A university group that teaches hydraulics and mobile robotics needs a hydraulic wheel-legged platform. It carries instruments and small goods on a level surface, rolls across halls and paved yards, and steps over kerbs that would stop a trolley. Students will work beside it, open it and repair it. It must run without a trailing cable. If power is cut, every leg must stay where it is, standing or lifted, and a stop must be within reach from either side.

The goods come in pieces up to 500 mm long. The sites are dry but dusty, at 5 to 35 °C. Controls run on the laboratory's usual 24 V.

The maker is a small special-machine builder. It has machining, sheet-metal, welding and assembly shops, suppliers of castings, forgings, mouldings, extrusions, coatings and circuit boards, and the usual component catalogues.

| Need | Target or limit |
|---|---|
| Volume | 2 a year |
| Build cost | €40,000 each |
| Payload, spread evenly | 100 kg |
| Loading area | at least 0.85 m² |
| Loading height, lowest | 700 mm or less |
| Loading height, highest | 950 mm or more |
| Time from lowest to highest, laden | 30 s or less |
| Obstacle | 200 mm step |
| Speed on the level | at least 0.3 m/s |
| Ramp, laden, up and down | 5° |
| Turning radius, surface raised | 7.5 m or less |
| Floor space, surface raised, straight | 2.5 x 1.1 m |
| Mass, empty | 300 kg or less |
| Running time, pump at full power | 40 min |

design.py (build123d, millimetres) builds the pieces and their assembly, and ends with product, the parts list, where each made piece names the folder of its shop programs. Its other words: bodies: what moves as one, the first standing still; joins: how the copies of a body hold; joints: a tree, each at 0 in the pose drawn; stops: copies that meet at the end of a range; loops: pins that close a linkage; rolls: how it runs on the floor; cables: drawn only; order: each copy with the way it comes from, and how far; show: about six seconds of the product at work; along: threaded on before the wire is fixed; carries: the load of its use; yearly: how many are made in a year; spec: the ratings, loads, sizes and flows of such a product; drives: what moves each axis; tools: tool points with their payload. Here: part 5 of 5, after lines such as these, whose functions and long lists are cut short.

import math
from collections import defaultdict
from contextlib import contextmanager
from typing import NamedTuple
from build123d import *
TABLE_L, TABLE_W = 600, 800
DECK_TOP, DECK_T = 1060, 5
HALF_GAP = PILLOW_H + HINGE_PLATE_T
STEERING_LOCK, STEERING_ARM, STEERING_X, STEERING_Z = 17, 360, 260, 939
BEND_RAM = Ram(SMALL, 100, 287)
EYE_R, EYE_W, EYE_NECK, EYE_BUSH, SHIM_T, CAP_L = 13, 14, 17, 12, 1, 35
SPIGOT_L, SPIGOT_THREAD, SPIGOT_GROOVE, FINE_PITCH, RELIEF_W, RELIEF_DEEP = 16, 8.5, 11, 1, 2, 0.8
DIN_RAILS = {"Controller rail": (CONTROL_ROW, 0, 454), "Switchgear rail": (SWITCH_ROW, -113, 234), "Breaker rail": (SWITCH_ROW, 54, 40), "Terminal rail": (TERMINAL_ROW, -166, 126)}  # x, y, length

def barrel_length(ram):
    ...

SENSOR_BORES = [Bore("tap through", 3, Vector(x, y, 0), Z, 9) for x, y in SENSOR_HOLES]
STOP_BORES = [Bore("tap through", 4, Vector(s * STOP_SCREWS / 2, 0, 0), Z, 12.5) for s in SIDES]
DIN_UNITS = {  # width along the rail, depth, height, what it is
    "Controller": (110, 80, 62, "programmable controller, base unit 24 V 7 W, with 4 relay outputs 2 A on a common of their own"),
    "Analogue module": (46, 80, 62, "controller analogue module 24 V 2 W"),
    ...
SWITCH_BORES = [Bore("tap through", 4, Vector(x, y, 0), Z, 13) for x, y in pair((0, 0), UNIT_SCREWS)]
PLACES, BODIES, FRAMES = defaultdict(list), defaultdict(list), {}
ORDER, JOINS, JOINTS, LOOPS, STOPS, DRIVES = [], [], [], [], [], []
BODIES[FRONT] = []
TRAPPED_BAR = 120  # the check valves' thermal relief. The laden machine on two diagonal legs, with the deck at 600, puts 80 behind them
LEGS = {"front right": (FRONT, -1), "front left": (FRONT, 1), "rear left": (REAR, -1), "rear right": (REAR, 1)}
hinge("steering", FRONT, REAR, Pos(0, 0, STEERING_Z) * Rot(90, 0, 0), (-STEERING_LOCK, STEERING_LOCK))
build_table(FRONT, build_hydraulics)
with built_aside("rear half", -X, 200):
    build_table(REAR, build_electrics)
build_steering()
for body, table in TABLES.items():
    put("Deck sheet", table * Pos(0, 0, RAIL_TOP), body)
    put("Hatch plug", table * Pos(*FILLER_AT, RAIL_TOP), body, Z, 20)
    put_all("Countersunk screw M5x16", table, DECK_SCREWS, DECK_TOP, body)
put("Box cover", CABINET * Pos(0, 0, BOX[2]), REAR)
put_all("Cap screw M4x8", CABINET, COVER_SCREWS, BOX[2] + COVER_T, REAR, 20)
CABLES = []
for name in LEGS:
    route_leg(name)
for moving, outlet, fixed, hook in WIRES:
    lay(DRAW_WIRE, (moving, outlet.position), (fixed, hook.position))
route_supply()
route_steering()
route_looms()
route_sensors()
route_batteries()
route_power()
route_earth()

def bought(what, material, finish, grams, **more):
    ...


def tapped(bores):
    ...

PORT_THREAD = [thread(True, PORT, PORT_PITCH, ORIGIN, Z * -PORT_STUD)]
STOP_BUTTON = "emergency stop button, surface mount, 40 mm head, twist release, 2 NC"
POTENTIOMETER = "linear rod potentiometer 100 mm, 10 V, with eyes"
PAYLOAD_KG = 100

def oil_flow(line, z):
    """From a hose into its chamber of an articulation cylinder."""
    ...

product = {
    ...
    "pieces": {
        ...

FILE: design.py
        "Oil tank": bought("power-pack oil tank 1.8 l with seal, breather and dipstick", "steel", "#22343a paint", 850),
        "Draw wire sensor": bought("draw-wire potentiometer 250 mm, 10 V", "pa6", "black plastic", 45, threads=tapped(SENSOR_BORES)),
        "Steering potentiometer": bought(POTENTIOMETER, "aluminium", "dark grey paint", 110),
        "Steering potentiometer rod": bought(POTENTIOMETER, "stainless steel", "stainless steel", 45),
        "Pressure transducer": bought("pressure transducer 0 to 100 bar, overload 250 bar, 24 V, G1/8", "stainless steel", "stainless steel", 60, threads=PORT_THREAD),
        "Inclinometer": bought("two-axis inclinometer 30 degrees, 24 V", "aluminium", "blue paint", 70),
        "Stop base": bought(STOP_BUTTON, "pa6", "yellow plastic", 50, threads=tapped(STOP_BORES)),
        "Stop button": bought(STOP_BUTTON, "pa6", "red plastic", 14),
        "Main switch": bought("rotary main switch 100 A, 2 positions 0-1, 3-pole", "pa6", "black plastic", 320, threads=tapped(SWITCH_BORES)),
        "Charge socket": bought("panel socket for a charger, 6 poles, 10 A, keyed", "pa6", "black plastic", 60, threads=tapped(SWITCH_BORES)),
        "Battery fuse": bought("push-on battery terminal fuse 25 A, 32 V, in an insulating cover", "pa6", "red plastic", 8),
        "Entry plate": bought("rubber cable entry plate with 16 membrane grommets, for a cut-out 112 x 28", "rubber", "black rubber", 26),
        "Filter mat": bought("washable filter mat, woven polypropylene, 5 thick, cut to 156 x 62 with two holes", "PP", "black plastic", 5),
        "Cable sleeve": bought("cable bush 4.6 x 6.6 x 46, push-in grommet sleeve", "pa6", "black plastic", 0.9),
        "Grommet": bought("rubber grommet for a 32 mm hole, 32 x 26, 5 mm panel", "rubber", "black rubber", 4.5),
        "Earth lug": bought("bare ring terminal 4 mm2, M5", "copper, tinned", "tin", 1.5),
        "End clip": bought("spring end clip for DIN rail 35, 6 wide", "pa6", "grey plastic", 7),
        "Battery": bought("sealed lead-acid battery 12 V 7 Ah", "ABS", "black plastic", 2400),
        "Pump battery": bought("sealed lead-acid battery 12 V 18 Ah", "ABS", "black plastic", 5300),
        "Inverter": bought("sine inverter 12 V to 230 V 1200 W, 1500 VA, with fan and low-battery cut-out", "aluminium", "dark grey paint", 2400),
        "Frequency drive": bought("frequency drive 230 V 370 W, 0 to 60 Hz, with motor overload trip", "ABS", "dark grey plastic", 800),
        **{name: bought(f"DIN rail 35 x 7.5, {length} long", "steel", "zinc steel", round(0.35 * length)) for name, (_, _, length) in DIN_RAILS.items()},
        **{name: bought(what, "PC", "dark grey plastic", round(width * depth * height / 1400)) for name, (width, depth, height, what) in DIN_UNITS.items()},
    },
    "bodies": dict(BODIES),
    "joins": JOINS,
    "joints": JOINTS,
    "loops": LOOPS,
    "stops": STOPS,
    "drives": DRIVES,
    "rolls": {"along": [1, 0, 0], "wheels": [[name + " drive", *[c for c in BODIES[name + " wheels"] if c.startswith("Tyre")]] for name in LEGS]},
    "tools": [{"on": f"Deck sheet-{k + 1}", "at": [s * (HALF_GAP + TABLE_L / 2), 0, DECK_TOP], "payload_kg": PAYLOAD_KG / 2} for k, s in enumerate((1, -1))],
    "carries": [{"on": ["Deck sheet-1", "Deck sheet-2"], "newtons": 10 * PAYLOAD_KG}],
    # Supply, from eight 12 V batteries (a 25 A fuse on each plus post, leads 4 mm2) by way of the fuse block and the three poles of the main switch:
    #   control, 24 V, 3 A fuse, 0.75 mm2, two of 7 Ah in series, on the terminal row: controller, its six modules, radio, inclinometer, pressure transducers, sensor supply board, stop circuit
    #   sensors, 10 V 0.1 A, from the sensor supply board by way of the analogue modules: eight draw-wire sensors and the steering potentiometer
    #   valves, 24 V, 15 A fuse, 2.5 mm2, two of 7 Ah in series, on the terminal row, through the contactor: 35 coils of 0.7 A, fourteen at once at most.
    #     The output modules switch the 32 of the legs; the controller's relays, whose common lies behind the contactor too, switch the steering's two and the back pressure's
    #   pump, 12 V 54 A (62 A at 10.5 V), 80 A fuse, 16 mm2, four of 18 Ah in parallel on the two distribution blocks, through the contactor: inverter (230 V, 1040 of its 1500 VA),
    #     breaker, frequency drive, pump motor (370 W, 1.9 A). They last 46 minutes at the motor's full power
    #   charging: each bank has two poles of the charge socket, and a fuse terminal in its plus lead
    # Earth: a core in each 230 V cable, and a lead from the earth terminals to a lug on the panel, on the switch box and on each tray.
    # Cylinders and wheel motors: two hoses each from a 4/3 valve; one loom to each block, from the output modules (legs) or the controller (steering, back pressure).
    # Draw-wire sensors: a lead each to the second analogue module. Transducers, steering potentiometer: to the third. Inclinometer: to the first.
    # Stop buttons: two cores each, in series with the contactor's coil; the controller reads the same chain. They cut all 35 coils and the pump and leave the control on;
    # the check valves then hold the legs, standing or lifted, and the centred spools hold steering and wheels.
    # A cable of several cores is drawn to one terminal, and the ties that bundle and relieve the cables are left out
    "cables": CABLES,
    "order": ORDER,
    "show": [  # folding brings the weight over three legs, so that the fourth can lift
        {"move": {"roll": 300}, "seconds": 0.9},
        *[move for side, lock in (("right", STEERING_LOCK), ("left", -STEERING_LOCK)) for move in (
            {"move": {"steering": lock}, "seconds": 0.7},
            *[{"move": {f"{end} {side} lift": lift, f"{end} {side} articulation": bend}, "seconds": 0.45} for end in ("front", "rear") for lift, bend in ((-110, -55), (0, 0))])],
        {"move": {"steering": 0}, "seconds": 0.4}],
    "spec": {
        "grams": 200000,
        "volts": 24,
        "loads": [{"in": f"{kind} barrel-1", "bar": TRAPPED_BAR} for kind in ("Lift", "Articulation", "Steering")],
        "flows": [oil_flow("A", CAP_L + SPIGOT_L + 20), oil_flow("B", CAP_L + barrel_length(BEND_RAM) - SPIGOT_L - 10)]},
}
